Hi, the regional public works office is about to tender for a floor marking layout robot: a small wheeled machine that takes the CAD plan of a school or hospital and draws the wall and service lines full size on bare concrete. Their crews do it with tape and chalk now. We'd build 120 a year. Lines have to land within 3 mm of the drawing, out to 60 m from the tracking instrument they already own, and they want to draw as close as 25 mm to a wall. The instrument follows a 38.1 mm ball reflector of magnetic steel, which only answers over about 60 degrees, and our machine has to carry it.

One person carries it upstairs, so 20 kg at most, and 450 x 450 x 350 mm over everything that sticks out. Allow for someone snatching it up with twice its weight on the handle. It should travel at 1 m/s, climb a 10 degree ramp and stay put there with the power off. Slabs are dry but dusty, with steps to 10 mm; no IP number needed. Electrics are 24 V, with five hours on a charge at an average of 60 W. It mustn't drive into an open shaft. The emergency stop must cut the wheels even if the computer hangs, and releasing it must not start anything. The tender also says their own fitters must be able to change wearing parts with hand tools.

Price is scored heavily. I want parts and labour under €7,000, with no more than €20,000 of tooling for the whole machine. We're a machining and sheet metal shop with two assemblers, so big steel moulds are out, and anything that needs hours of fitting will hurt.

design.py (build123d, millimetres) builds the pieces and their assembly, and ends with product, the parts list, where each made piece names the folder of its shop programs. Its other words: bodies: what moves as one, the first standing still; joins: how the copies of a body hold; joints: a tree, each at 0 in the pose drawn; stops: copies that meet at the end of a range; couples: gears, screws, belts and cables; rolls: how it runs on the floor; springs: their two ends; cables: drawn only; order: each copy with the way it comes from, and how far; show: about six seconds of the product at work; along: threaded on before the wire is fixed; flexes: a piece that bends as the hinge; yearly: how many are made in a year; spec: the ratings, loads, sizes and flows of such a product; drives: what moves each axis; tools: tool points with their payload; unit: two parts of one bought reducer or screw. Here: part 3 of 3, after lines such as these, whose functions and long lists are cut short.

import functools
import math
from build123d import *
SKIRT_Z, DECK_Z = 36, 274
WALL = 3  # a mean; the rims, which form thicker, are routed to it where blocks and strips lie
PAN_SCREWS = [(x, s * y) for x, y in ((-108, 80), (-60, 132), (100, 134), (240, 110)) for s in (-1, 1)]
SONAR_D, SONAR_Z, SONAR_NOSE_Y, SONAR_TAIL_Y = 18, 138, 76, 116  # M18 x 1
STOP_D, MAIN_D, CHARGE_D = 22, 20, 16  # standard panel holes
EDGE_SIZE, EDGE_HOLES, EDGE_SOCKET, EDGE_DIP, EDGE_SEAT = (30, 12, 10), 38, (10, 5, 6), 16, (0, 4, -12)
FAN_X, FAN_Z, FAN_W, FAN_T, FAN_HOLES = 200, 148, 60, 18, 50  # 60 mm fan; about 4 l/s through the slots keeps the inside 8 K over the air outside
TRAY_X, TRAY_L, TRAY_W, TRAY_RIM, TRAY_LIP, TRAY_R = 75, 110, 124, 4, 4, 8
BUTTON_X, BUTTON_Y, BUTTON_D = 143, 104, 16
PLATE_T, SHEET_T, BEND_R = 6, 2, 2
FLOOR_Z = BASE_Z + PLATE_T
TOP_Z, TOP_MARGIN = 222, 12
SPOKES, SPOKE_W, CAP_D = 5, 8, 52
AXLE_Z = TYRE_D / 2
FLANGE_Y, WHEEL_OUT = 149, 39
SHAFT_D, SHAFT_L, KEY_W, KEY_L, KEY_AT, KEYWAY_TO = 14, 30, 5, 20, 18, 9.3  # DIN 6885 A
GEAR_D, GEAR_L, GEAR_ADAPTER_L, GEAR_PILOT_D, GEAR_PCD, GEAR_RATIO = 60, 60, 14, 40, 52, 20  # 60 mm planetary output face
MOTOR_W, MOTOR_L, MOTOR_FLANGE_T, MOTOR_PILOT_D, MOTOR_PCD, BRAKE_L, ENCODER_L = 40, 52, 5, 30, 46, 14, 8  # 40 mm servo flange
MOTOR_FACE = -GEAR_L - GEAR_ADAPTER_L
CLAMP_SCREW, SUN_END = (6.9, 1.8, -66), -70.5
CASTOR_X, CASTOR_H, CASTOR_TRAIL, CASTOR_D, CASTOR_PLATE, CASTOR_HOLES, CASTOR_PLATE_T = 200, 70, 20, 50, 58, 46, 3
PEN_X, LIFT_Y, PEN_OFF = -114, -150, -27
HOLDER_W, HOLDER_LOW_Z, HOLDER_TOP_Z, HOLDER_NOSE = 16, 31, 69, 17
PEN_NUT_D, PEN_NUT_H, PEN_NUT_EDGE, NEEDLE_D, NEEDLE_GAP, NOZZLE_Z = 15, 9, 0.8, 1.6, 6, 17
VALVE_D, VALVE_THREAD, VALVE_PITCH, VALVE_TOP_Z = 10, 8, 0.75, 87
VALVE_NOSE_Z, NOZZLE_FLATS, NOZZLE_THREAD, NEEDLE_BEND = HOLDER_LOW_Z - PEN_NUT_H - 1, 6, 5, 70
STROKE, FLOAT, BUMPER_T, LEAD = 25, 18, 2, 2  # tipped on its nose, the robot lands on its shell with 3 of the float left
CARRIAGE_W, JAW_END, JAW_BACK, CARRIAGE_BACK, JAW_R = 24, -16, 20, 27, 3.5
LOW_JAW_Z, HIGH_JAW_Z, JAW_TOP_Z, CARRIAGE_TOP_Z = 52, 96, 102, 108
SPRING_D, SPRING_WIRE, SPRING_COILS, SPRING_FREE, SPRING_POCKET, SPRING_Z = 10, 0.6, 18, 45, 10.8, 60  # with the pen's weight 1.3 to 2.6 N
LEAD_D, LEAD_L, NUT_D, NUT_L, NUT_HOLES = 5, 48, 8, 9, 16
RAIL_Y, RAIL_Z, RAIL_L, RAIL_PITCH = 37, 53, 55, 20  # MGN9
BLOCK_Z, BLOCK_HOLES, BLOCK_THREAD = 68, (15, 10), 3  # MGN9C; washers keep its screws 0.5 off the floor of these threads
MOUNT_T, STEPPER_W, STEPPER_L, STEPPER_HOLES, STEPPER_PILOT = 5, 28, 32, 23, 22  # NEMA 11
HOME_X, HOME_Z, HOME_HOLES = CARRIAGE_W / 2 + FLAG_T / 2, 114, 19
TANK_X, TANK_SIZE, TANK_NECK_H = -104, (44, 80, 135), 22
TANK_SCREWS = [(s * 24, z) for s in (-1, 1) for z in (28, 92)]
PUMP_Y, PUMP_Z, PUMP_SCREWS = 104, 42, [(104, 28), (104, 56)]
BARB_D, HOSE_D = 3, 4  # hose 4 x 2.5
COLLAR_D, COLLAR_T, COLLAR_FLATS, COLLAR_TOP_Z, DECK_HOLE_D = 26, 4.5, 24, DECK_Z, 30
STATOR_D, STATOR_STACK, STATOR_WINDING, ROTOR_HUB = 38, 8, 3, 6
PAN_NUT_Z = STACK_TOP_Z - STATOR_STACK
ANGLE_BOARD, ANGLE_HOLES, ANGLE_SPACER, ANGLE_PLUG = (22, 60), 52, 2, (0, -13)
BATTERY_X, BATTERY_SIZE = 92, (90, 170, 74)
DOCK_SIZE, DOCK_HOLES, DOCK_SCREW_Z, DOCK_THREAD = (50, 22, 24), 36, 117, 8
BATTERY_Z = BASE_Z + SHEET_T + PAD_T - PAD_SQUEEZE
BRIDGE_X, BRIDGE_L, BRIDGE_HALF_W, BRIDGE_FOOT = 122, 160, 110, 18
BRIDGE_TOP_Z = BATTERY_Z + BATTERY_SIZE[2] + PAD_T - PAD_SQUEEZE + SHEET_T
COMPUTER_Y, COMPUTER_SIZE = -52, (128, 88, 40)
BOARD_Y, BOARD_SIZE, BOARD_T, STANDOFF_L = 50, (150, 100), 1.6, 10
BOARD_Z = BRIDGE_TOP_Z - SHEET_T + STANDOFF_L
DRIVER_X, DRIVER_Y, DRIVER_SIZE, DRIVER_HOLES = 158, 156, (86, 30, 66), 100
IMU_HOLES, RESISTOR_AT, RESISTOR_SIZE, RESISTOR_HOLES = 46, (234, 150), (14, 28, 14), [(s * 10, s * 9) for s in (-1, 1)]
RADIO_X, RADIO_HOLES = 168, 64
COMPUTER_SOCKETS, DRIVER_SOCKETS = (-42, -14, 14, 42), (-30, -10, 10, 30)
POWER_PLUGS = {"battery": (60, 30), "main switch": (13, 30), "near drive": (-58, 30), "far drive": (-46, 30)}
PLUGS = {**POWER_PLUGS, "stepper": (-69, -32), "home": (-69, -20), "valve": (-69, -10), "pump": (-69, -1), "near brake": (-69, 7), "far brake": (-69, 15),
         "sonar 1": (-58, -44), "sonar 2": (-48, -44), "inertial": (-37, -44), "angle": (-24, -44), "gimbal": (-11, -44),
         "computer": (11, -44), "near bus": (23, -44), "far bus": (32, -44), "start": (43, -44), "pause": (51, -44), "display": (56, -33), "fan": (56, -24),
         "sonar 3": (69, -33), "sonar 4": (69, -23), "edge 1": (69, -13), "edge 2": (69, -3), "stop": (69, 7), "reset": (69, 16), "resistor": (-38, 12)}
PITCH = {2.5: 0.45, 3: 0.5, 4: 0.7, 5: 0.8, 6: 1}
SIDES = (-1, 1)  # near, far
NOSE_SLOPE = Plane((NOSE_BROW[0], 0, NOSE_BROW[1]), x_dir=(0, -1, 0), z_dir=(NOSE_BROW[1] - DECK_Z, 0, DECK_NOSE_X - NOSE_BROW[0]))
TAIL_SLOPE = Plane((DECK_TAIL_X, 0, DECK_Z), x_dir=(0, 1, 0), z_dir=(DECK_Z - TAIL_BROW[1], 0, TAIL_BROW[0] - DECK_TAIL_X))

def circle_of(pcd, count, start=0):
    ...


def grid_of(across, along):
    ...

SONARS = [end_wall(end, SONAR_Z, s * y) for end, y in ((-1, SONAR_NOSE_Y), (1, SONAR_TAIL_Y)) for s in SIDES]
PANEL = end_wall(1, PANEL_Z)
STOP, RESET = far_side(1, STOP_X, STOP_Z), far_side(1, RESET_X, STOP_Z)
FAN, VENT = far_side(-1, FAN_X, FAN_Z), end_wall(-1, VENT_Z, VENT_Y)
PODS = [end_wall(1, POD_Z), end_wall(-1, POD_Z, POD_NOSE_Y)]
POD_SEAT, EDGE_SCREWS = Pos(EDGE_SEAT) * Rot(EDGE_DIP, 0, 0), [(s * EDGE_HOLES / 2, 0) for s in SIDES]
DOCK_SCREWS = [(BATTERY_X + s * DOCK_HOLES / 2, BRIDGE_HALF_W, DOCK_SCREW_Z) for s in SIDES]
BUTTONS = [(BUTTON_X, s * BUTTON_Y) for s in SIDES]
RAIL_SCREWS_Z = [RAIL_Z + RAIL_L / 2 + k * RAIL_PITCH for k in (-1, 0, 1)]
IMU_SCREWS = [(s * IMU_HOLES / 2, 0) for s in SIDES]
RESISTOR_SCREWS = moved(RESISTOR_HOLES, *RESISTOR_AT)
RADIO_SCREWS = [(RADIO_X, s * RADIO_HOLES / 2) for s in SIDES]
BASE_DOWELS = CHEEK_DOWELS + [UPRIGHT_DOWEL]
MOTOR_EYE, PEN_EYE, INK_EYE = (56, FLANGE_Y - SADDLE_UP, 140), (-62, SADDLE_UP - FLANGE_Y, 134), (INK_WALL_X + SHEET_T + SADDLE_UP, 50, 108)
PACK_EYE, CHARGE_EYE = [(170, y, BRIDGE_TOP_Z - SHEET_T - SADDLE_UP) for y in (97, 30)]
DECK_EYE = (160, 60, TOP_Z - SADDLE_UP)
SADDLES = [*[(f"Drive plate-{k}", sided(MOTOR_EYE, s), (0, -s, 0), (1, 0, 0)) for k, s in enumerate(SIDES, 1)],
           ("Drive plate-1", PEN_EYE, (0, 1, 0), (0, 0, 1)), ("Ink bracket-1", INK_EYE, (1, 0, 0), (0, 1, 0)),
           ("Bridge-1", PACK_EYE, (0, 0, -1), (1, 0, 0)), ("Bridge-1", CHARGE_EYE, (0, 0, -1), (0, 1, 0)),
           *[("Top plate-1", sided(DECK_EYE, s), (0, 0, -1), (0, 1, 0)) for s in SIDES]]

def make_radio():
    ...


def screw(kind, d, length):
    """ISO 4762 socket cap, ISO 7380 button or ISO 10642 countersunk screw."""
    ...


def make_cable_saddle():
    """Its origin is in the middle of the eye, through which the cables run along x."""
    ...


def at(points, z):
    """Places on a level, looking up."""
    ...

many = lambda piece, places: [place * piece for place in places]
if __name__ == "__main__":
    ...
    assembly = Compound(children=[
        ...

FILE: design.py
        *many(screw(7380, 3, 6), at(RESISTOR_SCREWS, FLOOR_Z + 2)),  # Resistor screw
        Pos(RADIO_X, 0, TOP_Z + PLATE_T) * make_radio(),  # Radio-1
        *many(screw(7380, 3, 6), at(IMU_SCREWS, FLOOR_Z + 2) + at(RADIO_SCREWS, TOP_Z + PLATE_T + 2)),  # Sensor screw
        *many(make_cable_saddle(), [Plane(eye, x_dir=along, z_dir=way).location for _, eye, way, along in SADDLES]),  # Cable saddle
    ])


def named(piece, *numbers):
    return [f"{piece}-{n}" for n in numbers]


def series(piece, last, first=1):
    return named(piece, *range(first, last + 1))


def share(piece, count, k):
    """The copies that belong to the near (1) or far (2) side."""
    return series(piece, count * k, count * (k - 1) + 1)


def put(copies, way=None, travel=40):
    step = {"put": [copies] if isinstance(copies, str) else copies}
    return step if way is None else {**step, "from": list(way), "travel": travel}


def thread(d, start, end, male=False, pitch=None):
    return {"male": male, "d": d, "pitch": pitch or PITCH[d], "from": list(start), "to": list(end)}


def made(name, material, finish, **more):
    return {name: {"folder": name.lower().replace(" ", "_"), "material": material, "finish": finish, **more}}


def bought(name, what, grams=None, finish=None, material=None, threads=None):
    facts = {"grams": grams, "finish": finish, "material": material, "threads": threads}
    return {name: {"bought": what, **{key: value for key, value in facts.items() if value}}}


def panel_pair(name, nut_name, what, grams, finish, d, length, nut_h, pitch=1):
    return {**bought(name, what, grams, finish, threads=[thread(d, (0, 0, 0), (0, 0, -length), True, pitch)]),
            **bought(nut_name, f"panel nut M{d}x{pitch}", round(d * nut_h / 16), "nickel", "brass", [thread(d, (0, 0, 0), (0, 0, nut_h), False, pitch)])}


YELLOW, GRAPHITE, BLACK_ALLOY, BLACK = "#f7b719 paint", "#2e2e33 paint", "#34343a anodised", "#18181a plastic"
ALLOY, SHEET_ALLOY = "aluminium 6061-T6", "aluminium 5052-H32"
GEARBOX = "planetary gearbox 60 mm, two stages, 20:1, backlash under 10 arcmin, sealed 6003 output bearings"
SERVO = "brushless servo motor 40 mm, 24 V 100 W, 3000 rpm, 0.32 N m, with spring-applied brake (24 V 5 W, 0.1 N m) and 4096-count encoder"
CASTOR = "twin-wheel swivel castor 50 mm, ball race, 50 kg"
STEPPER = "NEMA 11 stepper motor 0.67 A 0.06 N m, for a 24 V chopper, with Tr5x2 lead screw"
GUIDE = "miniature ball slide MGN9C, rail 55 mm tapped M4 from below"
GIMBAL = "frameless gimbal motor 38 x 8, 24 V 0.8 A, 0.1 N m"
PRISM = "ball reflector 38.1 mm (1.5 inch), magnetic steel"
NOZZLE = "screw-in ink nozzle M4 with filter, 0.1 mm orifice and a flexible polyurethane needle"
TANK = "ink tank 400 ml with membrane-vented cap and M4 inserts"
TOP, BELOW, AFT, FORE, NEAR, FAR = (0, 0, 1), (0, 0, -1), (1, 0, 0), (-1, 0, 0), (0, -1, 0), (0, 1, 0)
WHEELS = {1: ("near", NEAR, FAR), 2: ("far", FAR, NEAR)}
NOSE_OUT, TAIL_OUT = tuple(SONARS[0].z_dir), tuple(PANEL.z_dir)
NOSE_IN, TAIL_IN = tuple(-SONARS[0].z_dir), tuple(-PANEL.z_dir)
LIFT_AT = [PEN_X, LIFT_Y, JAW_TOP_Z]


def drive_steps(k):
    side, out, inward = WHEELS[k]
    gearbox = [f"Gearbox case-{k}", f"Gearbox output-{k}", f"Gearbox sun-{k}", f"Output seal-{k}", *share("Output bearing inner", 2, k), *share("Output bearing outer", 2, k)]
    return [{"group": f"{side} drive", "steps": [
        put(gearbox), put([f"Motor {part}-{k}" for part in ("stator", "rotor", "brake", "encoder")], inward, 35), put(share("Motor screw", 4, k), inward, 80), put(f"Clamp screw-{k}", TOP),
        put(f"Drive plate-{k}", out), put(share("Gearbox screw", 4, k), out), put(f"Wheel liner-{k}", out), put(share("Liner screw", 3, k), out),
        put(f"Key-{k}", (-out[1], 0, 0), 10)]},
        put(f"@{side} drive", TOP, 150), put(share("Drive plate screw", 4, k), BELOW)]


def wheel_steps(k):
    side, out, inward = WHEELS[k]
    return [{"group": f"{side} wheel", "steps": [put(f"Wheel-{k}"), {"put": [f"Tyre-{k}"], "in_place": "poured"}]},
            put(f"Hub-{k}", out), put(f"@{side} wheel", out), put(share("Wheel screw", SPOKES, k), out), put(f"Hub cap-{k}", out), put(f"Cap screw-{k}", out)]


def pod_steps(k):
    look = tuple(Plane(PODS[k - 1].location * POD_SEAT).z_dir)
    return [{"group": f"pod {k}", "steps": [put(f"Edge pod-{k}"), put(f"Edge sensor-{k}", look), put(share("Edge screw", 2, k), look)]}, put(f"@pod {k}", tuple(PODS[k - 1].z_dir))]


def washered(name, numbers, way, travel=40):
    return [put(named(f"{name} {piece}", *numbers), way, travel) for piece in ("washer", "screw")]


def cable(d, finish, *corners, start_on="frame"):
    """A cable through these corners, each rounded to five diameters where there is room."""
    points = [Vector(*corner) for corner in corners]
    legs = [b - a for a, b in zip(points, points[1:])]
    wants = [0, *(5 * d * math.tan(math.radians(a.get_angle(b)) / 2) for a, b in zip(legs, legs[1:])), 0]
    fits = [min(1, 0.98 * leg.length / (a + b)) for leg, a, b in zip(legs, wants, wants[1:])]
    way = [(points[0], legs[0])]
    for k in range(1, len(legs)):
        reach = wants[k] * min(fits[k - 1], fits[k])
        way += [(points[k] - legs[k - 1].normalized() * reach, legs[k - 1]), (points[k] + legs[k].normalized() * reach, legs[k])]
    way.append((points[-1], legs[-1]))
    way = [stop for k, stop in enumerate(way) if k in (0, len(way) - 1) or min((stop[0] - way[k - 1][0]).length, (stop[0] - way[-1][0]).length) > 3]
    if start_on != "frame":
        del way[1]  # the free loop
    return {"d": d, "finish": finish, "through": [[start_on if k == 0 else "frame", [round(v, 1) for v in point], [round(v, 3) for v in leg.normalized()]] for k, (point, leg) in enumerate(way)]}


def to_plug(name, z, pin_y=0):
    """The last two corners of a cable that comes down on a plug of the control board from that height."""
    x, y = PLUGS[name][0] + BRIDGE_X, PLUGS[name][1] + BOARD_Y + pin_y
    return (x, y, z), (x, y, BOARD_Z + BOARD_T + (11 if name in POWER_PLUGS else 6))


def from_driver(side, socket, z):
    """The first two corners of a cable that rises from a socket of a servo drive."""
    x, y = DRIVER_X + DRIVER_SOCKETS[socket], side * DRIVER_Y
    return (x, y, FLOOR_Z + DRIVER_SIZE[2] + 6), (x, y, z)


def to_computer(socket, z):
    x, y = BRIDGE_X + COMPUTER_SOCKETS[socket], COMPUTER_Y - COMPUTER_SIZE[1] / 2 - 4
    return (x, y - 18, z), (x, y - 18, BRIDGE_TOP_Z + 18), (x, y, BRIDGE_TOP_Z + 18)


def behind(place, *depths):
    """Corners on the axis of a unit in a wall, so far behind its face."""
    return [tuple((place * Pos(0, 0, -depth)).position) for depth in depths]


def rising(corners, z):
    """These corners, and one more straight over or under the last."""
    return *corners, (*corners[-1][:2], z)


def pen_loop(start, top, dx, dy, low):
    """From the valve up, over and down through its saddle: an arch that rolls with the lift's stroke."""
    x, y = PEN_EYE[0] + dx, PEN_EYE[1] + dy
    return start, (*start[:2], top), (x, y, top), (x, y, low)


POWER, SIGNAL, MOTOR, HOSE = "red rubber", "grey rubber", "orange rubber", "white rubber"
PEN_Y, DOCK_END_X = LIFT_Y + PEN_OFF, BATTERY_X + DOCK_SIZE[0] / 2

MOTOR_SOCKET_Y, BRAKE_Y, ENCODER_Y = (FLANGE_Y + MOTOR_FACE - back for back in (40, MOTOR_L + BRAKE_L / 2, MOTOR_L + BRAKE_L + ENCODER_L / 2))
LEADS = ((1, POWER), (-1, "black rubber"))

# Supply rails
#   24 V, 36 A peak: battery > dock > J1 (XT60) > fuse F1, 30 A, which bears the peak for minutes > J2 (XT60) > main switch, 50 A; all in 4 mm2.   Charging: socket > dock > the pack's own inlet, 29.4 V 5 A.
#   24 V drives: switch > relay K1, 30 A, which bears the peak for seconds > J4, J5 (XT30) > servo drives (5.5 A each, 16 A peak); K1 > F3, 2 A > stepper, gimbal, valve and pump drivers.
#     From 31.5 V the chopper (U6, Q5) puts what the wheels feed back into the brake resistor (J28), 99 W.
#   24 V logic, 2 A: switch > F2 > computer (J6), fan (J29), stop circuit, brakes and converter U1.   5 V, 1 A: U1 > sensors, display.   3.3 V, 0.3 A: U2 > controller, CAN, angle board.
# Stop: the button (J3) drops the latch K2, and with it K1's coil, both brakes' coils and the servo drives' enable; the ink valve shuts and the logic stays alive.
#   Only the reset button (J25) sets the latch again. The drives then charge through 22 ohms before the controller closes K1; it reads button, latch and drive rail, and so finds a welded contact.
#   The brakes (Q2; J26, J27) give 2.1 N m a wheel: they stop the robot in 0.27 m from full speed, and 1.1 N m holds it on a 10 degree ramp.
# Wheel motors and their encoders: their servo drive, on the CAN bus (J7, J8).   Stepper: driver A1, J9.   Home switch: J10.
# Ink valve: Q3, J11.   Ink pump: Q4, J12.   Gimbal motor: driver U5, J13.   Angle board: J14.   Inertial unit: J15.   Display: J16.
# Start and pause buttons: J17, J18.   Ultrasonic sensors: J19 to J22.   Edge sensors: J23, J24.   Radio: the computer's USB.
# Each kind of lead has a JST plug of its own, so that swapped leads either don't fit or meet the same pin-out:
#   PH 2 brakes, valve and pump; PH 3 sensors; PH 4 angle board; ZH 2 start and pause; ZH 4 servo drives' bus; ZH 5 inertial unit and display;
#   XH 2 fan; XH 3 gimbal motor; XH 4 stepper; XA 4 computer; VH 2 brake resistor; XA 2 stop and reset, which lie in series: swapped, the latch doesn't hold.
# Each edge sensor lays a line across the whole track, 430 ahead of the castor or 480 ahead of the wheels: room to stop from full speed on a dusty slab.
# The controller keeps starts and stops to 3 m/s2; the castor would lift at 4.8.
# Ink: tank > pump, whose relief valve holds 0.5 bar > valve, 3 ml a minute. The hoses are drawn as cables
# Each lead of several cores is drawn as one round cable, without its plugs, ties and service slack
CABLES = [
    cable(6, POWER, *rising([(x, *PACK_EYE[1:]) for x in (DOCK_END_X, 220)], 192), *to_plug("battery", 192)),
    cable(6, POWER, (223, 37, 157), (202, 37, 157), (202, 37, 201), *to_plug("main switch", 201)),
    cable(4, POWER, (229, -37, 157), (212, -37, 157), *[(x, y, CHARGE_EYE[2]) for x, y in ((212, -37), (CHARGE_EYE[0], -37), (CHARGE_EYE[0], 66), (150, 90), (DOCK_END_X, 90))]),
    cable(3, POWER, *rising(behind(STOP.location, 30, 60), 196), *to_plug("stop", 196)),
    cable(2.5, SIGNAL, *rising(behind(RESET.location, 24, 55), 200), *to_plug("reset", 200)),
    cable(2.5, POWER, *rising([tuple(FAN.from_local_coords((0, FAN_W / 2, -WALL - FAN_T + 3)))], 212), *to_plug("fan", 212)),
    cable(3, POWER, (*RESISTOR_AT, FLOOR_Z + RESISTOR_SIZE[2] + 4), (*RESISTOR_AT, 180), *to_plug("resistor", 180)),
    *[cable(2.5, POWER, (0, s * BRAKE_Y, AXLE_Z + 26), (0, s * BRAKE_Y, 122), (30, s * BRAKE_Y, 122), (30, s * BRAKE_Y, 170), *to_plug(name, 170)) for s, name in zip(SIDES, ("near brake", "far brake"))],
    cable(5, POWER, *from_driver(-1, 0, 204), *to_plug("near drive", 204)),
    cable(5, POWER, *from_driver(1, 0, 186), *to_plug("far drive", 186)),
    *[cable(5, MOTOR, *from_driver(s, 1, 137.8), (100, s * MOTOR_EYE[1], 137.8), (0, s * MOTOR_EYE[1], 137.8), (0, s * MOTOR_SOCKET_Y, 137.8), (0, s * MOTOR_SOCKET_Y, AXLE_Z + 28)) for s in SIDES],
    *[cable(4, SIGNAL, *from_driver(s, 2, 152), (130, s * MOTOR_EYE[1], 152), (90, s * MOTOR_EYE[1], 142.6), (-8, s * MOTOR_EYE[1], 142.6), (0, s * ENCODER_Y, 152), (0, s * ENCODER_Y, AXLE_Z + 27)) for s in SIDES],
    cable(3, SIGNAL, *from_driver(-1, 3, 190), *to_plug("near bus", 190)),
    cable(3, SIGNAL, *from_driver(1, 3, 208), *to_plug("far bus", 208)),
    cable(4, SIGNAL, *to_plug("computer", 183)[::-1], *to_computer(2, 183)),
    cable(3, SIGNAL, (RADIO_X - 8, -31, 237), *to_computer(3, 237)),
    *[cable(2.5, SIGNAL, (x, y, DECK_Z - 24), (x, y, DECK_EYE[2]), *[(DECK_EYE[0], y * part, DECK_EYE[2]) for part in (0.8, 0.3)], *to_plug(name, DECK_EYE[2])) for (x, y), name in zip(BUTTONS, ("start", "pause"))],
    cable(2.5, SIGNAL, (214.5, 30, 242), (207, 30, 232), (200, 96, 232), (200, 96, 196), *to_plug("display", 196)),
    cable(2.5, SIGNAL, (*ANGLE_PLUG, 206), (*ANGLE_PLUG, 186), *to_plug("angle", 186)),
    cable(3, MOTOR, (15, 0, PAN_NUT_Z - STATOR_WINDING), (15, 0, 192), *to_plug("gimbal", 192)),
    cable(3, SIGNAL, (-22, 12, 51), (-38, 12, 51), (-38, 12, 180), *to_plug("inertial", 180)),
    cable(3, MOTOR, (PEN_X, -130, 165), (PEN_X, -108, 165), (-20, -98, 164), *to_plug("stepper", 164)),
    cable(2.5, SIGNAL, (-88.8, -114.5, HOME_Z), (-76, -114.5, HOME_Z), (-76, -114.5, 168), (-20, -92, 168), *to_plug("home", 168)),
    *[cable(1.3, colour, *pen_loop((PEN_X + 5, PEN_Y + 2 + s, 76.5), 188, 3, s, 118), (-30, -122 + s, 118), (-30, -122 + s, 174), *to_plug("valve", 174, s), start_on="pen")
      for s, colour in LEADS],
    *[cable(1.3, colour, (-97 - s, PUMP_Y + 12, 57), (-97 - s, 138, 57), (-97 - s, 138, 168 + s), (-20, 100, 168 + s), *to_plug("pump", 168 + s, s)) for s, colour in LEADS],
    *[cable(2.5, SIGNAL, (-109.5, s * SONAR_NOSE_Y, SONAR_Z), (-90, s * SONAR_NOSE_Y, SONAR_Z), (-90, s * SONAR_NOSE_Y, 176), (-56, s * 42, 176), *to_plug(name, 176))
      for s, name in zip(SIDES, ("sonar 1", "sonar 2"))],
    *[cable(2.5, SIGNAL, (237, s * SONAR_TAIL_Y, SONAR_Z), (227, s * SONAR_TAIL_Y, SONAR_Z), (227, s * SONAR_TAIL_Y, 180), (227, 22 + 5 * s, 180), *to_plug(name, 180))
      for s, name in zip(SIDES, ("sonar 3", "sonar 4"))],
    *[cable(2.5, SIGNAL, *rising(behind(pod.location * POD_SEAT, EDGE_SOCKET[2], 30), 186), *to_plug(f"edge {k}", 186)) for k, pod in enumerate(PODS, 1)],
    cable(HOSE_D, HOSE, (TANK_X, 48, 57), (TANK_X, 63, 57), (-100, 63, 134), (-97, PUMP_Y - 8, 134), (-97, PUMP_Y - 8, 117)),
    cable(HOSE_D, HOSE, *pen_loop((PEN_X, PEN_Y, VALVE_TOP_Z), 198, -1.5, 0, INK_EYE[2]), (INK_EYE[0], -60, INK_EYE[2]), (INK_EYE[0], PUMP_Y + 8, INK_EYE[2]),
          (INK_EYE[0], PUMP_Y + 8, 170), (-97, PUMP_Y + 8, 170), (-97, PUMP_Y + 8, 117), start_on="pen"),
]

product = {
    "name": "Floor layout robot",
    "yearly": 120,
    # Switches, buttons, valve, pump and the tank's screw cap are drawn without their moving parts, passages and thread
    "pieces": {
        **made("Lower shell", "ABS", YELLOW, inside=BLACK), **made("Upper cover", "ABS", GRAPHITE), **made("Hood", "PA12", YELLOW),
        **made("Handle tray", "PA12", GRAPHITE), **made("Tail panel", "PA12", BLACK), **made("Wheel liner", "PA12", BLACK), **made("Edge pod", "PA12", BLACK),
        **made("Seam block", "PA12", BLACK), **made("Lap strip", "ABS", BLACK),
        **made("Handle", ALLOY, BLACK_ALLOY),
        **made("Base plate", ALLOY, BLACK_ALLOY), **made("Top plate", ALLOY, "aluminium"), **made("Frame post", ALLOY, "aluminium"),
        **made("Drive plate", ALLOY, "#55555c anodised"), **made("Castor riser", ALLOY, "aluminium"),
        **made("Wheel", ALLOY, "aluminium"), **made("Tyre", "TPU", "black rubber"), **made("Hub", "steel C45", "blackened steel"), **made("Hub cap", ALLOY, "#4a4a50 anodised"),
        **made("Battery tray", SHEET_ALLOY, "aluminium"), **made("Bridge", SHEET_ALLOY, "aluminium"), **made("Ink bracket", SHEET_ALLOY, "aluminium"),
        **made("Battery door", SHEET_ALLOY, BLACK_ALLOY), **made("Battery pad", "foam", "black foam"), **made("Handle gasket", "foam", "black foam"), **made("Pan gasket", "foam", "black foam"),
        **made("Lift upright", ALLOY, BLACK_ALLOY), **made("Motor mount", ALLOY, BLACK_ALLOY), **made("Carriage", ALLOY, BLACK_ALLOY),
        **made("Pen holder", "acetal (POM)", "white plastic"), **made("Pen nut", ALLOY, "#c8283c anodised"),
        **made("Float spring", "stainless steel 304", "stainless steel"), **made("Home flag", "stainless steel 304", "stainless steel"),
        **made("Pan housing", ALLOY, BLACK_ALLOY), **made("Pan cap", ALLOY, BLACK_ALLOY), **made("Spindle", "stainless steel 303", "stainless steel"),
        **made("Inner spacer", ALLOY, "aluminium"), **made("Outer spacer", ALLOY, "aluminium"),
        **made("Control board", "FR4", "green plastic"), **made("Angle board", "FR4", "green plastic"),

        **bought("Gearbox case", GEARBOX, 620, "steel", "steel", [thread(5, (x, y, 0), (x, y, -10)) for x, y in circle_of(GEAR_PCD, 4, 45)]
                 + [thread(4, (x, y, MOTOR_FACE), (x, y, MOTOR_FACE + 10)) for x, y in circle_of(MOTOR_PCD, 4, 45)]),
        **bought("Gearbox output", GEARBOX, 300, "steel", "steel", [thread(5, (0, 0, SHAFT_L), (0, 0, SHAFT_L - 13))]),
        **bought("Gearbox sun", GEARBOX, 45, "steel", "steel", [thread(3, (CLAMP_SCREW[0], -0.4, CLAMP_SCREW[2]), (CLAMP_SCREW[0], -8, CLAMP_SCREW[2]))]), **bought("Output seal", GEARBOX, 3, "black rubber"),
        **bought("Output bearing inner", GEARBOX, 14, "steel", "steel"), **bought("Output bearing outer", GEARBOX, 25, "steel", "steel"),
        **bought("Motor stator", SERVO, 300, BLACK_ALLOY, "aluminium"), **bought("Motor rotor", SERVO, 85, "steel", "steel"), **bought("Motor encoder", SERVO, 35, "#b02a22 plastic"),
        **bought("Motor brake", SERVO, 90, BLACK_ALLOY, "steel"),
        **bought("Key", "parallel key DIN 6885 A 5x5x20", 4, "steel", "steel"),
        **bought("Castor plate", CASTOR, 90, "zinc steel", "steel"), **bought("Castor fork", CASTOR, 70, "zinc steel", "steel"), **bought("Castor wheel", CASTOR, 55, "black rubber"),
        **bought("Rail", GUIDE, 21, "steel", "steel", [thread(4, (0, RAIL_Y, z), (0, RAIL_Y - 6.5, z)) for z in RAIL_SCREWS_Z]),
        **bought("Rail block", GUIDE, 16, "steel", "steel", [thread(3, (x, CARRIAGE_BACK, BLOCK_Z + z), (x, CARRIAGE_BACK + BLOCK_THREAD, BLOCK_Z + z)) for x, z in grid_of(*BLOCK_HOLES)]),
        **bought("Stepper", STEPPER, 90, BLACK_ALLOY, "steel", [thread(2.5, (x, y, 0), (x, y, 4)) for x, y in grid_of(STEPPER_HOLES, STEPPER_HOLES)]),
        **bought("Lead screw", STEPPER, 30, "stainless steel", "stainless steel", [thread(LEAD_D, (0, 0, -3), (0, 0, -LEAD_L), True, LEAD)]),
        **bought("Lead nut", "flanged lead screw nut Tr5x2", 6, "brass", "brass", [thread(LEAD_D, (0, 0, 3), (0, 0, -NUT_L), False, LEAD)]),
        **bought("Home switch", "slotted optical switch 5 V", 3, BLACK),
        **bought("Ink valve", "solenoid ink valve 24 V 2 W, normally closed, with M4 outlet", 25, "stainless steel", "stainless steel",
                 [thread(VALVE_THREAD, (0, 0, VALVE_NOSE_Z + 0.5), (0, 0, HOLDER_LOW_Z + 2), True, VALVE_PITCH), thread(4, (0, 0, VALVE_NOSE_Z), (0, 0, VALVE_NOSE_Z + NOZZLE_THREAD + 1))]),
        **bought("Nozzle", NOZZLE, 1, "stainless steel", "stainless steel", [thread(4, (0, 0, VALVE_NOSE_Z), (0, 0, VALVE_NOSE_Z + NOZZLE_THREAD), True)]),
        **bought("Needle", NOZZLE, 0.03, "grey rubber", "TPU"),
        **bought("Guide pin", "hardened linear shaft 4 h6 x 55", 5.4, "steel", "steel"), **bought("Ball bushing", "linear ball bushing LM4LUU, 4 x 8 x 23, sealed", 4, "steel", "steel"),
        **bought("Ink tank", TANK, 70, "white plastic", "HDPE", [thread(4, (TANK_SIZE[0] / 2, y, z), (TANK_SIZE[0] / 2 - 7, y, z)) for y, z in TANK_SCREWS]),
        **bought("Tank cap", TANK, 5, BLACK, "PP"),
        **bought("Ink pump", "diaphragm ink pump 24 V 3 W, 100 ml/min, with relief valve set to 0.5 bar", 95, "#d8d8d0 plastic", threads=[thread(3, (0, y - PUMP_Y, z - PUMP_Z), (-7, y - PUMP_Y, z - PUMP_Z)) for y, z in PUMP_SCREWS]),
        **bought("Pan stator", GIMBAL, 42, "copper", "steel"), **bought("Pan rotor", GIMBAL, 18, "steel", "steel"),
        **bought("Pan bearing inner", "BEARING 6801"), **bought("Pan bearing outer", "BEARING 6801"),  # the sealed 2RS kind
        **bought("Spindle nut", "ISO4035 M10x1", finish="stainless steel"),
        **bought("Angle magnet", "encoder magnet 6 x 3, magnetised across its diameter", 0.6, "nickel", "steel"),
        **bought("Hood magnet", "MAGNET 10x3"), **bought("Nest magnet", "MAGNET 10x3"),
        **bought("Reflector", PRISM, 165, "#101012 paint", "steel"), **bought("Reflector glass", PRISM, 1.6, "chrome", "glass"),
        **bought("Battery", "lithium-ion battery pack 24 V 15 Ah 40 A with protection board, thermistor and a blind-mate plug with fused one-way charge contacts", 2400, "#2458b8 plastic"),
        **bought("Battery dock", "blind-mate battery socket, two 50 A and two 10 A contacts that float 1.5 mm, with leads", 35, BLACK,
                 threads=[thread(3, (x - BATTERY_X, y - SHEET_T, z - BATTERY_Z), (x - BATTERY_X, y - SHEET_T - DOCK_THREAD, z - BATTERY_Z)) for x, y, z in DOCK_SCREWS]),
        **bought("Brake resistor", "aluminium-housed resistor 10 ohm 25 W, 250 W for 5 s, with plug", 16, "#c8a040 anodised", "aluminium"),
        **bought("Fan", "filter fan 60 x 60, 24 V 2 W, 30 m3/h", 50, BLACK),
        **bought("Computer", "fanless industrial computer 9-36 V 15 W with CAN", 650, "#3c4048 paint", "aluminium"),
        **bought("Servo driver", "low-voltage servo drive 24 V, 10 A rated, 20 A peak, CANopen, with enable input", 260, "#23272e paint", "aluminium"),
        **bought("Inertial unit", "inertial measuring unit 5 V, serial", 25, "#c85a1e paint", "aluminium"),
        **bought("Radio", "radio modem 2.4 GHz 5 V 1 W with aerial", 55, BLACK),
        **bought("Edge sensor", "solid-state line lidar 5 V 0.5 W, 120 degrees, 0.6 m, 30 Hz, with switching output", 10, BLACK),
        **bought("Display", "status display 5 V with adhesive bezel", 35, "#202428 plastic", "ABS"),
        **panel_pair("Button", "Button nut", "push button 16 mm, momentary, IP65", 14, "stainless steel", BUTTON_D, 18, 3),
        **panel_pair("Sonar", "Sonar nut", "ultrasonic sensor M18 5 V, IP67", 18, BLACK, SONAR_D, 20, 4),
        **panel_pair("Stop button", "Stop nut", "emergency stop button 22 mm, latching, normally closed, 24 V 3 A", 35, "red plastic", STOP_D, 24, 4),
        **panel_pair("Main switch", "Switch nut", "rotary main switch 32 V 50 A", 30, BLACK, MAIN_D, 18, 3),
        **panel_pair("Charge socket", "Socket nut", "charge socket GX16, two pins, 7 A", 12, "nickel", CHARGE_D, 12, 3),
        **bought("Board spacer", "nylon spacer 3.2x6x2", 0.1, "white plastic", "PA6"), **bought("Bumper", "FOOT 8x2"),
        **{f"{name} washer": {"bought": f"ISO7089 M{size}"} for name, size in (("Foot", 4), ("Belly", 4), ("Rail", 4), ("Carriage", 3))},
        **bought("Cable saddle", "self-adhesive cable saddle, 10 mm eye that opens", 1, "white plastic", "PA6"),
        **bought("Dowel", "ISO2338 4x12"), **bought("Fan nut", "ISO4032 M4"),
        **bought("Seam insert", "INSERT M4x6"), **bought("Panel insert", "INSERT M3x6"), **bought("Clinch nut", "CLINCH M4"), **bought("Standoff", "STANDOFF M3x10"),
        **{f"{name} screw": {"bought": size} for name, size in {
            "Belly": "ISO7380 M4x8", "Tray": "ISO7380 M4x10", "Panel": "ISO7380 M3x10", "Drive plate": "ISO10642 M5x16", "Liner": "ISO7380 M3x10",
            "Gearbox": "ISO4762 M5x12", "Motor": "ISO4762 M4x12", "Wheel": "ISO7380 M4x12", "Riser": "ISO10642 M4x16", "Castor": "ISO7380 M5x10",
            "Post": "ISO10642 M6x20", "Upright": "ISO10642 M4x12", "Rail": "ISO4762 M4x16", "Carriage": "ISO7380 M3x10", "Flag": "ISO4762 M2.5x6",
            "Home switch": "ISO4762 M3x10", "Lead nut": "ISO4762 M3x8", "Mount": "ISO4762 M4x12", "Stepper": "ISO4762 M2.5x8", "Tank": "ISO7380 M4x8",
            "Pump": "ISO7380 M3x8", "Pan housing": "ISO4762 M3x10", "Pan cap": "ISO10642 M3x8", "Angle board": "ISO4762 M3x8", "Foot": "ISO7380 M4x8",
            "Door": "ISO7380 M4x8", "Battery tray": "ISO10642 M4x8", "Clamp": "ISO4762 M3x6", "Computer": "ISO7380 M4x6", "Board": "ISO4762 M3x6", "Sensor": "ISO7380 M3x6",
            "Handle": "ISO10642 M4x12", "Pin": "ISO4026 M3x10", "Edge": "TAPPING 2.9x9.5", "Fan": "ISO7380 M4x30", "Dock": "ISO7380 M3x8", "Resistor": "ISO7380 M3x6"}.items()},
        **bought("Cover screw", "ISO7380 M4x8", finish="blackened steel"), **bought("Cap screw", "ISO10642 M5x20", finish="blackened steel"),
    },
    "bodies": {
        "frame": ["Base plate-1"],
        **{f"{side} wheel": [f"Gearbox output-{k}", *share("Output bearing inner", 2, k), f"Key-{k}", f"Hub-{k}", f"Wheel-{k}", f"Tyre-{k}",
                             *share("Wheel screw", SPOKES, k), f"Hub cap-{k}", f"Cap screw-{k}"] for k, (side, *_) in WHEELS.items()},
        **{f"{side} rotor": [f"Motor rotor-{k}", f"Gearbox sun-{k}", f"Clamp screw-{k}"] for k, (side, *_) in WHEELS.items()},
        "castor fork": ["Castor fork-1"],
        "castor wheel": ["Castor wheel-1"],
        "lift": ["Carriage-1", "Rail block-1", *series("Carriage screw", 4), *series("Carriage washer", 4), *series("Guide pin", 2), "Float spring-1", "Home flag-1", *series("Flag screw", 2),
                 "Lead nut-1", *series("Lead nut screw", 2), *series("Pin screw", 2)],
        "lead screw": ["Lead screw-1"],
        "pen": ["Pen holder-1", *series("Ball bushing", 2), "Ink valve-1", "Pen nut-1", "Nozzle-1"],
        "needle": ["Needle-1"],
        "target": ["Spindle-1", *series("Pan bearing inner", 2), "Inner spacer-1", "Pan rotor-1", "Spindle nut-1", "Angle magnet-1", "Nest magnet-1", "Reflector-1", "Reflector glass-1"],
    },
    # Screws in metal and the spindle's nut are also set with medium thread locker
    "joins": [
        *[[dowel, "Base plate-1", "press"] for dowel in series("Dowel", len(BASE_DOWELS))],
        *[[f"Tyre-{k}", f"Wheel-{k}", "overmould"] for k in WHEELS],
        *[[f"Motor rotor-{k}", f"Gearbox sun-{k}", "clamp"] for k in WHEELS],
        *[[copy, "Lower shell-1", "glue"] for copy in series("Seam block", 4) + series("Lap strip", 2)],
        *[[f"Seam insert-{k}", f"Seam block-{k}", "press"] for k in range(1, 5)],  # knurled and set with heat
        *[[insert, "Tail panel-1", "press"] for insert in series("Panel insert", 4)],  # knurled and set with heat
        *[[f"Hood magnet-{k}", "Upper cover-1", "glue"] for k in range(1, 5)],
        *[[f"Hood magnet-{k + 4}", "Hood-1", "glue"] for k in range(1, 5)],
        *[[f"Hood magnet-{k + 4}", f"Hood magnet-{k}", "magnet"] for k in range(1, 5)],
        ["Display-1", "Upper cover-1", "glue"], *[[pod, "Lower shell-1", "glue"] for pod in series("Edge pod", 2)],
        *[[bushing, "Pen holder-1", "press"] for bushing in series("Ball bushing", 2)],
        ["Nest magnet-1", "Spindle-1", "glue"], ["Reflector-1", "Nest magnet-1", "magnet"], ["Reflector glass-1", "Reflector-1", "glue"],
        ["Bumper-1", "Motor mount-1", "glue"], ["Bumper-2", "Base plate-1", "glue"],
        ["Pan stator-1", "Pan housing-1", "glue"], ["Angle magnet-1", "Spindle-1", "glue"], ["Pan gasket-1", "Pan cap-1", "glue"],
        *[[f"Battery pad-{k}", "Battery tray-1" if k < 3 else "Bridge-1", "glue"] for k in range(1, 5)],
        ["Handle gasket-1", "Top plate-1", "glue"],
        *[[f"Cable saddle-{k}", host, "glue"] for k, (host, *_) in enumerate(SADDLES, 1)],
        *[[copy, "Bridge-1", "press"] for copy in series("Clinch nut", 4) + series("Standoff", 6)],  # self-clinching
        *[[copy, "Battery tray-1", "press"] for copy in series("Clinch nut", 8, 5)],  # self-clinching
    ],
    "joints": [
        *[{"name": f"{side} {part}", "type": "hinge", "on": "frame", "moves": f"{side} {part}", "at": [0, out[1] * FLANGE_Y, AXLE_Z], "axis": [0, 1, 0]}
          for side, out, _ in WHEELS.values() for part in ("wheel", "rotor")],
        {"name": "castor swivel", "type": "hinge", "on": "frame", "moves": "castor fork", "at": [CASTOR_X, 0, CASTOR_H], "axis": [0, 0, 1]},
        {"name": "castor wheel", "type": "hinge", "on": "castor fork", "moves": "castor wheel", "at": [CASTOR_X - CASTOR_TRAIL, 0, CASTOR_D / 2], "axis": [0, 1, 0]},
        {"name": "pen lift", "type": "slide", "on": "frame", "moves": "lift", "at": LIFT_AT, "axis": [0, 0, 1], "range": [0, STROKE]},
        {"name": "lead screw", "type": "hinge", "on": "frame", "moves": "lead screw", "at": LIFT_AT, "axis": [0, 0, 1]},
        {"name": "pen float", "type": "slide", "on": "lift", "moves": "pen", "at": LIFT_AT, "axis": [0, 0, 1], "range": [0, FLOAT]},
        # The needle bends any way; the joint gives the way of travel only
        {"name": "needle bend", "type": "hinge", "on": "pen", "moves": "needle", "at": [PEN_X, PEN_Y, NOZZLE_Z], "axis": [0, 1, 0], "range": [-NEEDLE_BEND, NEEDLE_BEND], "flexes": "Needle-1"},
        {"name": "target pan", "type": "hinge", "on": "frame", "moves": "target", "at": [0, 0, COLLAR_TOP_Z], "axis": [0, 0, 1]},
    ],
    "stops": [
        {"joint": "pen lift", "at": 0, "between": ["Carriage-1", "Bumper-2"]}, {"joint": "pen lift", "at": STROKE, "between": ["Carriage-1", "Bumper-1"]},
        {"joint": "pen float", "at": 0, "between": ["Pen holder-1", "Carriage-1"]}, {"joint": "pen float", "at": FLOAT, "between": ["Pen holder-1", "Carriage-1"]},
    ],
    "couples": [
        *[{"follows": f"{side} rotor", "drive": f"{side} wheel", "ratio": GEAR_RATIO, "between": [f"Gearbox sun-{k}", f"Gearbox output-{k}"], "unit": True} for k, (side, *_) in WHEELS.items()],
        {"follows": "lead screw", "drive": "pen lift", "ratio": -360 / LEAD, "between": ["Lead screw-1", "Lead nut-1"]},
    ],
    "springs": [{"copy": "Float spring-1", "from": ["lift", [PEN_X, LIFT_Y, HIGH_JAW_Z]], "to": ["pen", [PEN_X, LIFT_Y, SPRING_Z]]}],
    # Wheels: 0.32 N m (0.95 peak) x 20 x 0.9. Lift: 0.02 N m at 2400 rpm (0.05 when slow) through a 2 mm lead at 0.35.
    "drives": [
        *[{"joint": f"{side} wheel", "by": [f"Motor stator-{k}", f"Motor rotor-{k}"], "rated": 5.7, "peak": 17, "speed": 900, "brake": True} for k, (side, *_) in WHEELS.items()],
        {"joint": "pen lift", "by": ["Stepper-1", "Lead screw-1"], "rated": 20, "peak": 50, "speed": 80, "brake": False},
        {"joint": "target pan", "by": ["Pan stator-1", "Pan rotor-1"], "rated": 0.1, "peak": 0.2, "speed": 180, "brake": False},
    ],
    "tools": [{"on": "Ink valve-1", "at": [PEN_X, PEN_Y, NEEDLE_GAP], "payload_kg": 0.05}],
    "rolls": {"along": [1, 0, 0], "wheels": [["near wheel", "Tyre-1"], ["far wheel", "Tyre-2"], ["castor wheel", "Castor wheel-1"]]},
    "cables": CABLES,
    # The harness is plugged in before the cover goes on; the seam blocks are glued with the cover as their jig
    "order": [
        put("Base plate-1"), put(series("Dowel", len(BASE_DOWELS)), TOP), put(["Inertial unit-1", "Brake resistor-1", "Bumper-2"], TOP), put(series("Sensor screw", 2) + series("Resistor screw", 2), TOP),
        *drive_steps(1), *drive_steps(2),
        put("Castor riser-1", TOP), put(series("Riser screw", 4), BELOW), put(["Castor plate-1", "Castor fork-1", "Castor wheel-1"], BELOW), put(series("Castor screw", 4), BELOW, 80),
        {"group": "pen lift", "steps": [
            put("Lift upright-1"), put(["Rail-1", "Rail block-1"], NEAR), *washered("Rail", range(1, 4), FAR), put("Home switch-1", NEAR), put(series("Home switch screw", 2), NEAR),
            put("Carriage-1", NEAR), *washered("Carriage", range(1, 5), NEAR, 50), put("Home flag-1", AFT), put(series("Flag screw", 2), AFT),
            {"group": "holder", "steps": [put("Pen holder-1"), put(series("Ball bushing", 2), TOP), put("Float spring-1", TOP)]}, put("@holder", AFT),
            put(series("Guide pin", 2), TOP, 65), put(series("Pin screw", 2), AFT), put("Lead nut-1", TOP), put(series("Lead nut screw", 2), TOP),
            put("Ink valve-1", TOP, 100), put("Pen nut-1", BELOW),
            {"group": "lift motor", "steps": [put("Motor mount-1"), put(["Stepper-1", "Lead screw-1"], TOP, 60), put(series("Stepper screw", 4), BELOW), put("Bumper-1", BELOW)]},
            put("@lift motor", TOP, 50), put(series("Mount screw", 2), TOP)]},
        put("@pen lift", TOP, 170), put(series("Upright screw", 2), BELOW),
        {"group": "ink supply", "steps": [put("Ink bracket-1"), put(["Ink tank-1", "Tank cap-1"], FORE), put("Ink pump-1", FORE), put(series("Tank screw", 4) + series("Pump screw", 2), AFT)]},
        put("@ink supply", TOP, 130), *washered("Foot", range(5, 8), TOP, 130),
        {"group": "bridge", "steps": [put("Bridge-1"), put(series("Clinch nut", 4) + series("Standoff", 6), BELOW), put(named("Battery pad", 3, 4), BELOW),
                                      put(named("Cable saddle", 5, 6), BELOW), put("Battery dock-1", NEAR, 15), put(series("Dock screw", 2), FAR)]},
        put("@bridge", TOP, 130), put(series("Servo driver", 2), TOP, 130), *washered("Foot", [*range(1, 5), *range(8, 12)], TOP, 130),
        *[put(f"Cable saddle-{k}", way, 12) for k, (host, _, way, _) in enumerate(SADDLES, 1) if host not in ("Bridge-1", "Top plate-1")],
        put(["Computer-1", "Control board-1"], TOP), put(series("Computer screw", 4) + series("Board screw", 6), TOP),
        put(series("Frame post", 4), TOP), put(series("Post screw", 4), BELOW),
        put("Lower shell-1", BELOW, 210), *washered("Belly", range(1, len(PAN_SCREWS) + 1), BELOW),
        {"group": "battery drawer", "steps": [put("Battery door-1"), {"group": "tray", "steps": [put("Battery tray-1"), put(series("Clinch nut", 8, 5), TOP)]}, put("@tray", TOP),
                                              put(series("Battery tray screw", 4), BELOW), put(named("Battery pad", 1, 2), TOP), put("Battery-1", TOP)]},
        put("@battery drawer", BELOW, 100), put(series("Door screw", 4), BELOW),
        *wheel_steps(1), *wheel_steps(2),
        put(named("Sonar", 1, 2), NOSE_OUT), put(named("Sonar nut", 1, 2), NOSE_IN, 24), put(named("Sonar", 3, 4), TAIL_OUT), put(named("Sonar nut", 3, 4), TAIL_IN, 24),
        {"group": "switch panel", "steps": [put("Tail panel-1"), put(series("Panel insert", 4), TAIL_OUT), put(["Main switch-1", "Charge socket-1"], TAIL_OUT, 60),
                                            put(["Switch nut-1", "Socket nut-1"], TAIL_IN)]},
        {"put": ["@switch panel"], "path": [[-5, 0, 0], [0, 0, 110]]}, put(series("Panel screw", 4), TAIL_OUT),
        *pod_steps(1), *pod_steps(2),
        {"put": ["Fan-1"], "path": [[0, -4, 0], [0, 0, 110]]}, put(series("Fan screw", 4), tuple(FAN.z_dir)), put(series("Fan nut", 4), tuple(-FAN.z_dir), 15),
        {"group": "top", "steps": [
            put("Top plate-1"), put("Handle-1", TOP), put(series("Handle screw", 4), BELOW), put("Handle gasket-1", TOP, 60),
            put(named("Cable saddle", 7, 8), BELOW), put("Radio-1", TOP), put(named("Sensor screw", 3, 4), TOP),
            {"group": "pan unit", "steps": [
                put("Pan housing-1"), put(["Pan bearing inner-1", "Pan bearing outer-1"], TOP), put(["Inner spacer-1", "Outer spacer-1"], TOP), put(["Pan bearing inner-2", "Pan bearing outer-2"], TOP),
                put("Pan cap-1", TOP), put(series("Pan cap screw", 3), TOP), put("Spindle-1", TOP, 60),
                put(["Pan stator-1", "Pan rotor-1"], BELOW), put("Spindle nut-1", BELOW), put("Angle magnet-1", BELOW), put(["Nest magnet-1", "Pan gasket-1"], TOP)]},
            put("@pan unit", BELOW, 70), put(series("Pan housing screw", 4), BELOW), put(series("Board spacer", 2), BELOW), put("Angle board-1", BELOW), put(series("Angle board screw", 2), BELOW)]},
        put("@top", TOP), put(series("Post screw", 8, 5), TOP),
        *[step for k in range(1, 5) for step in ({"group": f"block {k}", "steps": [put(f"Seam block-{k}"), put(f"Seam insert-{k}", FORE if k < 3 else AFT)]}, put(f"@block {k}", TOP, 20))],
        put(series("Lap strip", 2), TOP),
        {"group": "cover", "steps": [put("Upper cover-1"), put(series("Hood magnet", 4), tuple(NOSE_SLOPE.z_dir)), put("Display-1", tuple(TAIL_SLOPE.z_dir)),
                                     put(series("Button", 2), TOP), put(series("Button nut", 2), BELOW),
                                     put(["Stop button-1", "Button-3"], tuple(STOP.z_dir)), put(["Stop nut-1", "Button nut-3"], tuple(-STOP.z_dir))]},
        put("@cover", TOP, 130), put(named("Cover screw", 1, 2), FORE), put(named("Cover screw", 3, 4), AFT),
        put("Handle tray-1", TOP, 60), put(series("Tray screw", 4), TOP, 60), put(["Reflector-1", "Reflector glass-1"], TOP), put(["Nozzle-1", "Needle-1"], BELOW, 20),
        {"group": "hood", "steps": [put("Hood-1"), put(series("Hood magnet", 8, 5), tuple(-NOSE_SLOPE.z_dir))]},
        put("@hood", tuple(NOSE_SLOPE.z_dir), 60),
    ],
    "show": [
        {"move": {"pen lift": STROKE, "target pan": -95}, "seconds": 0.8},
        {"move": {"roll": 150, "target pan": -88}, "seconds": 0.8},
        {"move": {"pen lift": 0}, "seconds": 0.4},
        {"move": {"roll": 550, "target pan": -65}, "seconds": 1.5, "steady": True},
        {"move": {"roll": 650, "pen lift": STROKE, "target pan": -60}, "seconds": 0.5, "steady": True},
        {"move": {"roll": 750, "pen lift": 0, "target pan": -55}, "seconds": 0.5, "steady": True},
        {"move": {"roll": 1100, "target pan": -40}, "seconds": 1.3, "steady": True},
        {"move": {"pen lift": STROKE, "target pan": 90}, "seconds": 0.8},
    ],
    "spec": {
        "grams": 16000,
        "volts": 24, "watts": 60, "run_hours": 5,  # for dry slabs with steps to 10: pen slot and vents are open, and no IP number is claimed
        "loads": [{"on": "Handle-1", "newtons": 320, "way": [0, 0, 1], "at": [TRAY_X, 0, DECK_Z]}],  # lifted with a jerk: twice its weight
    },
}
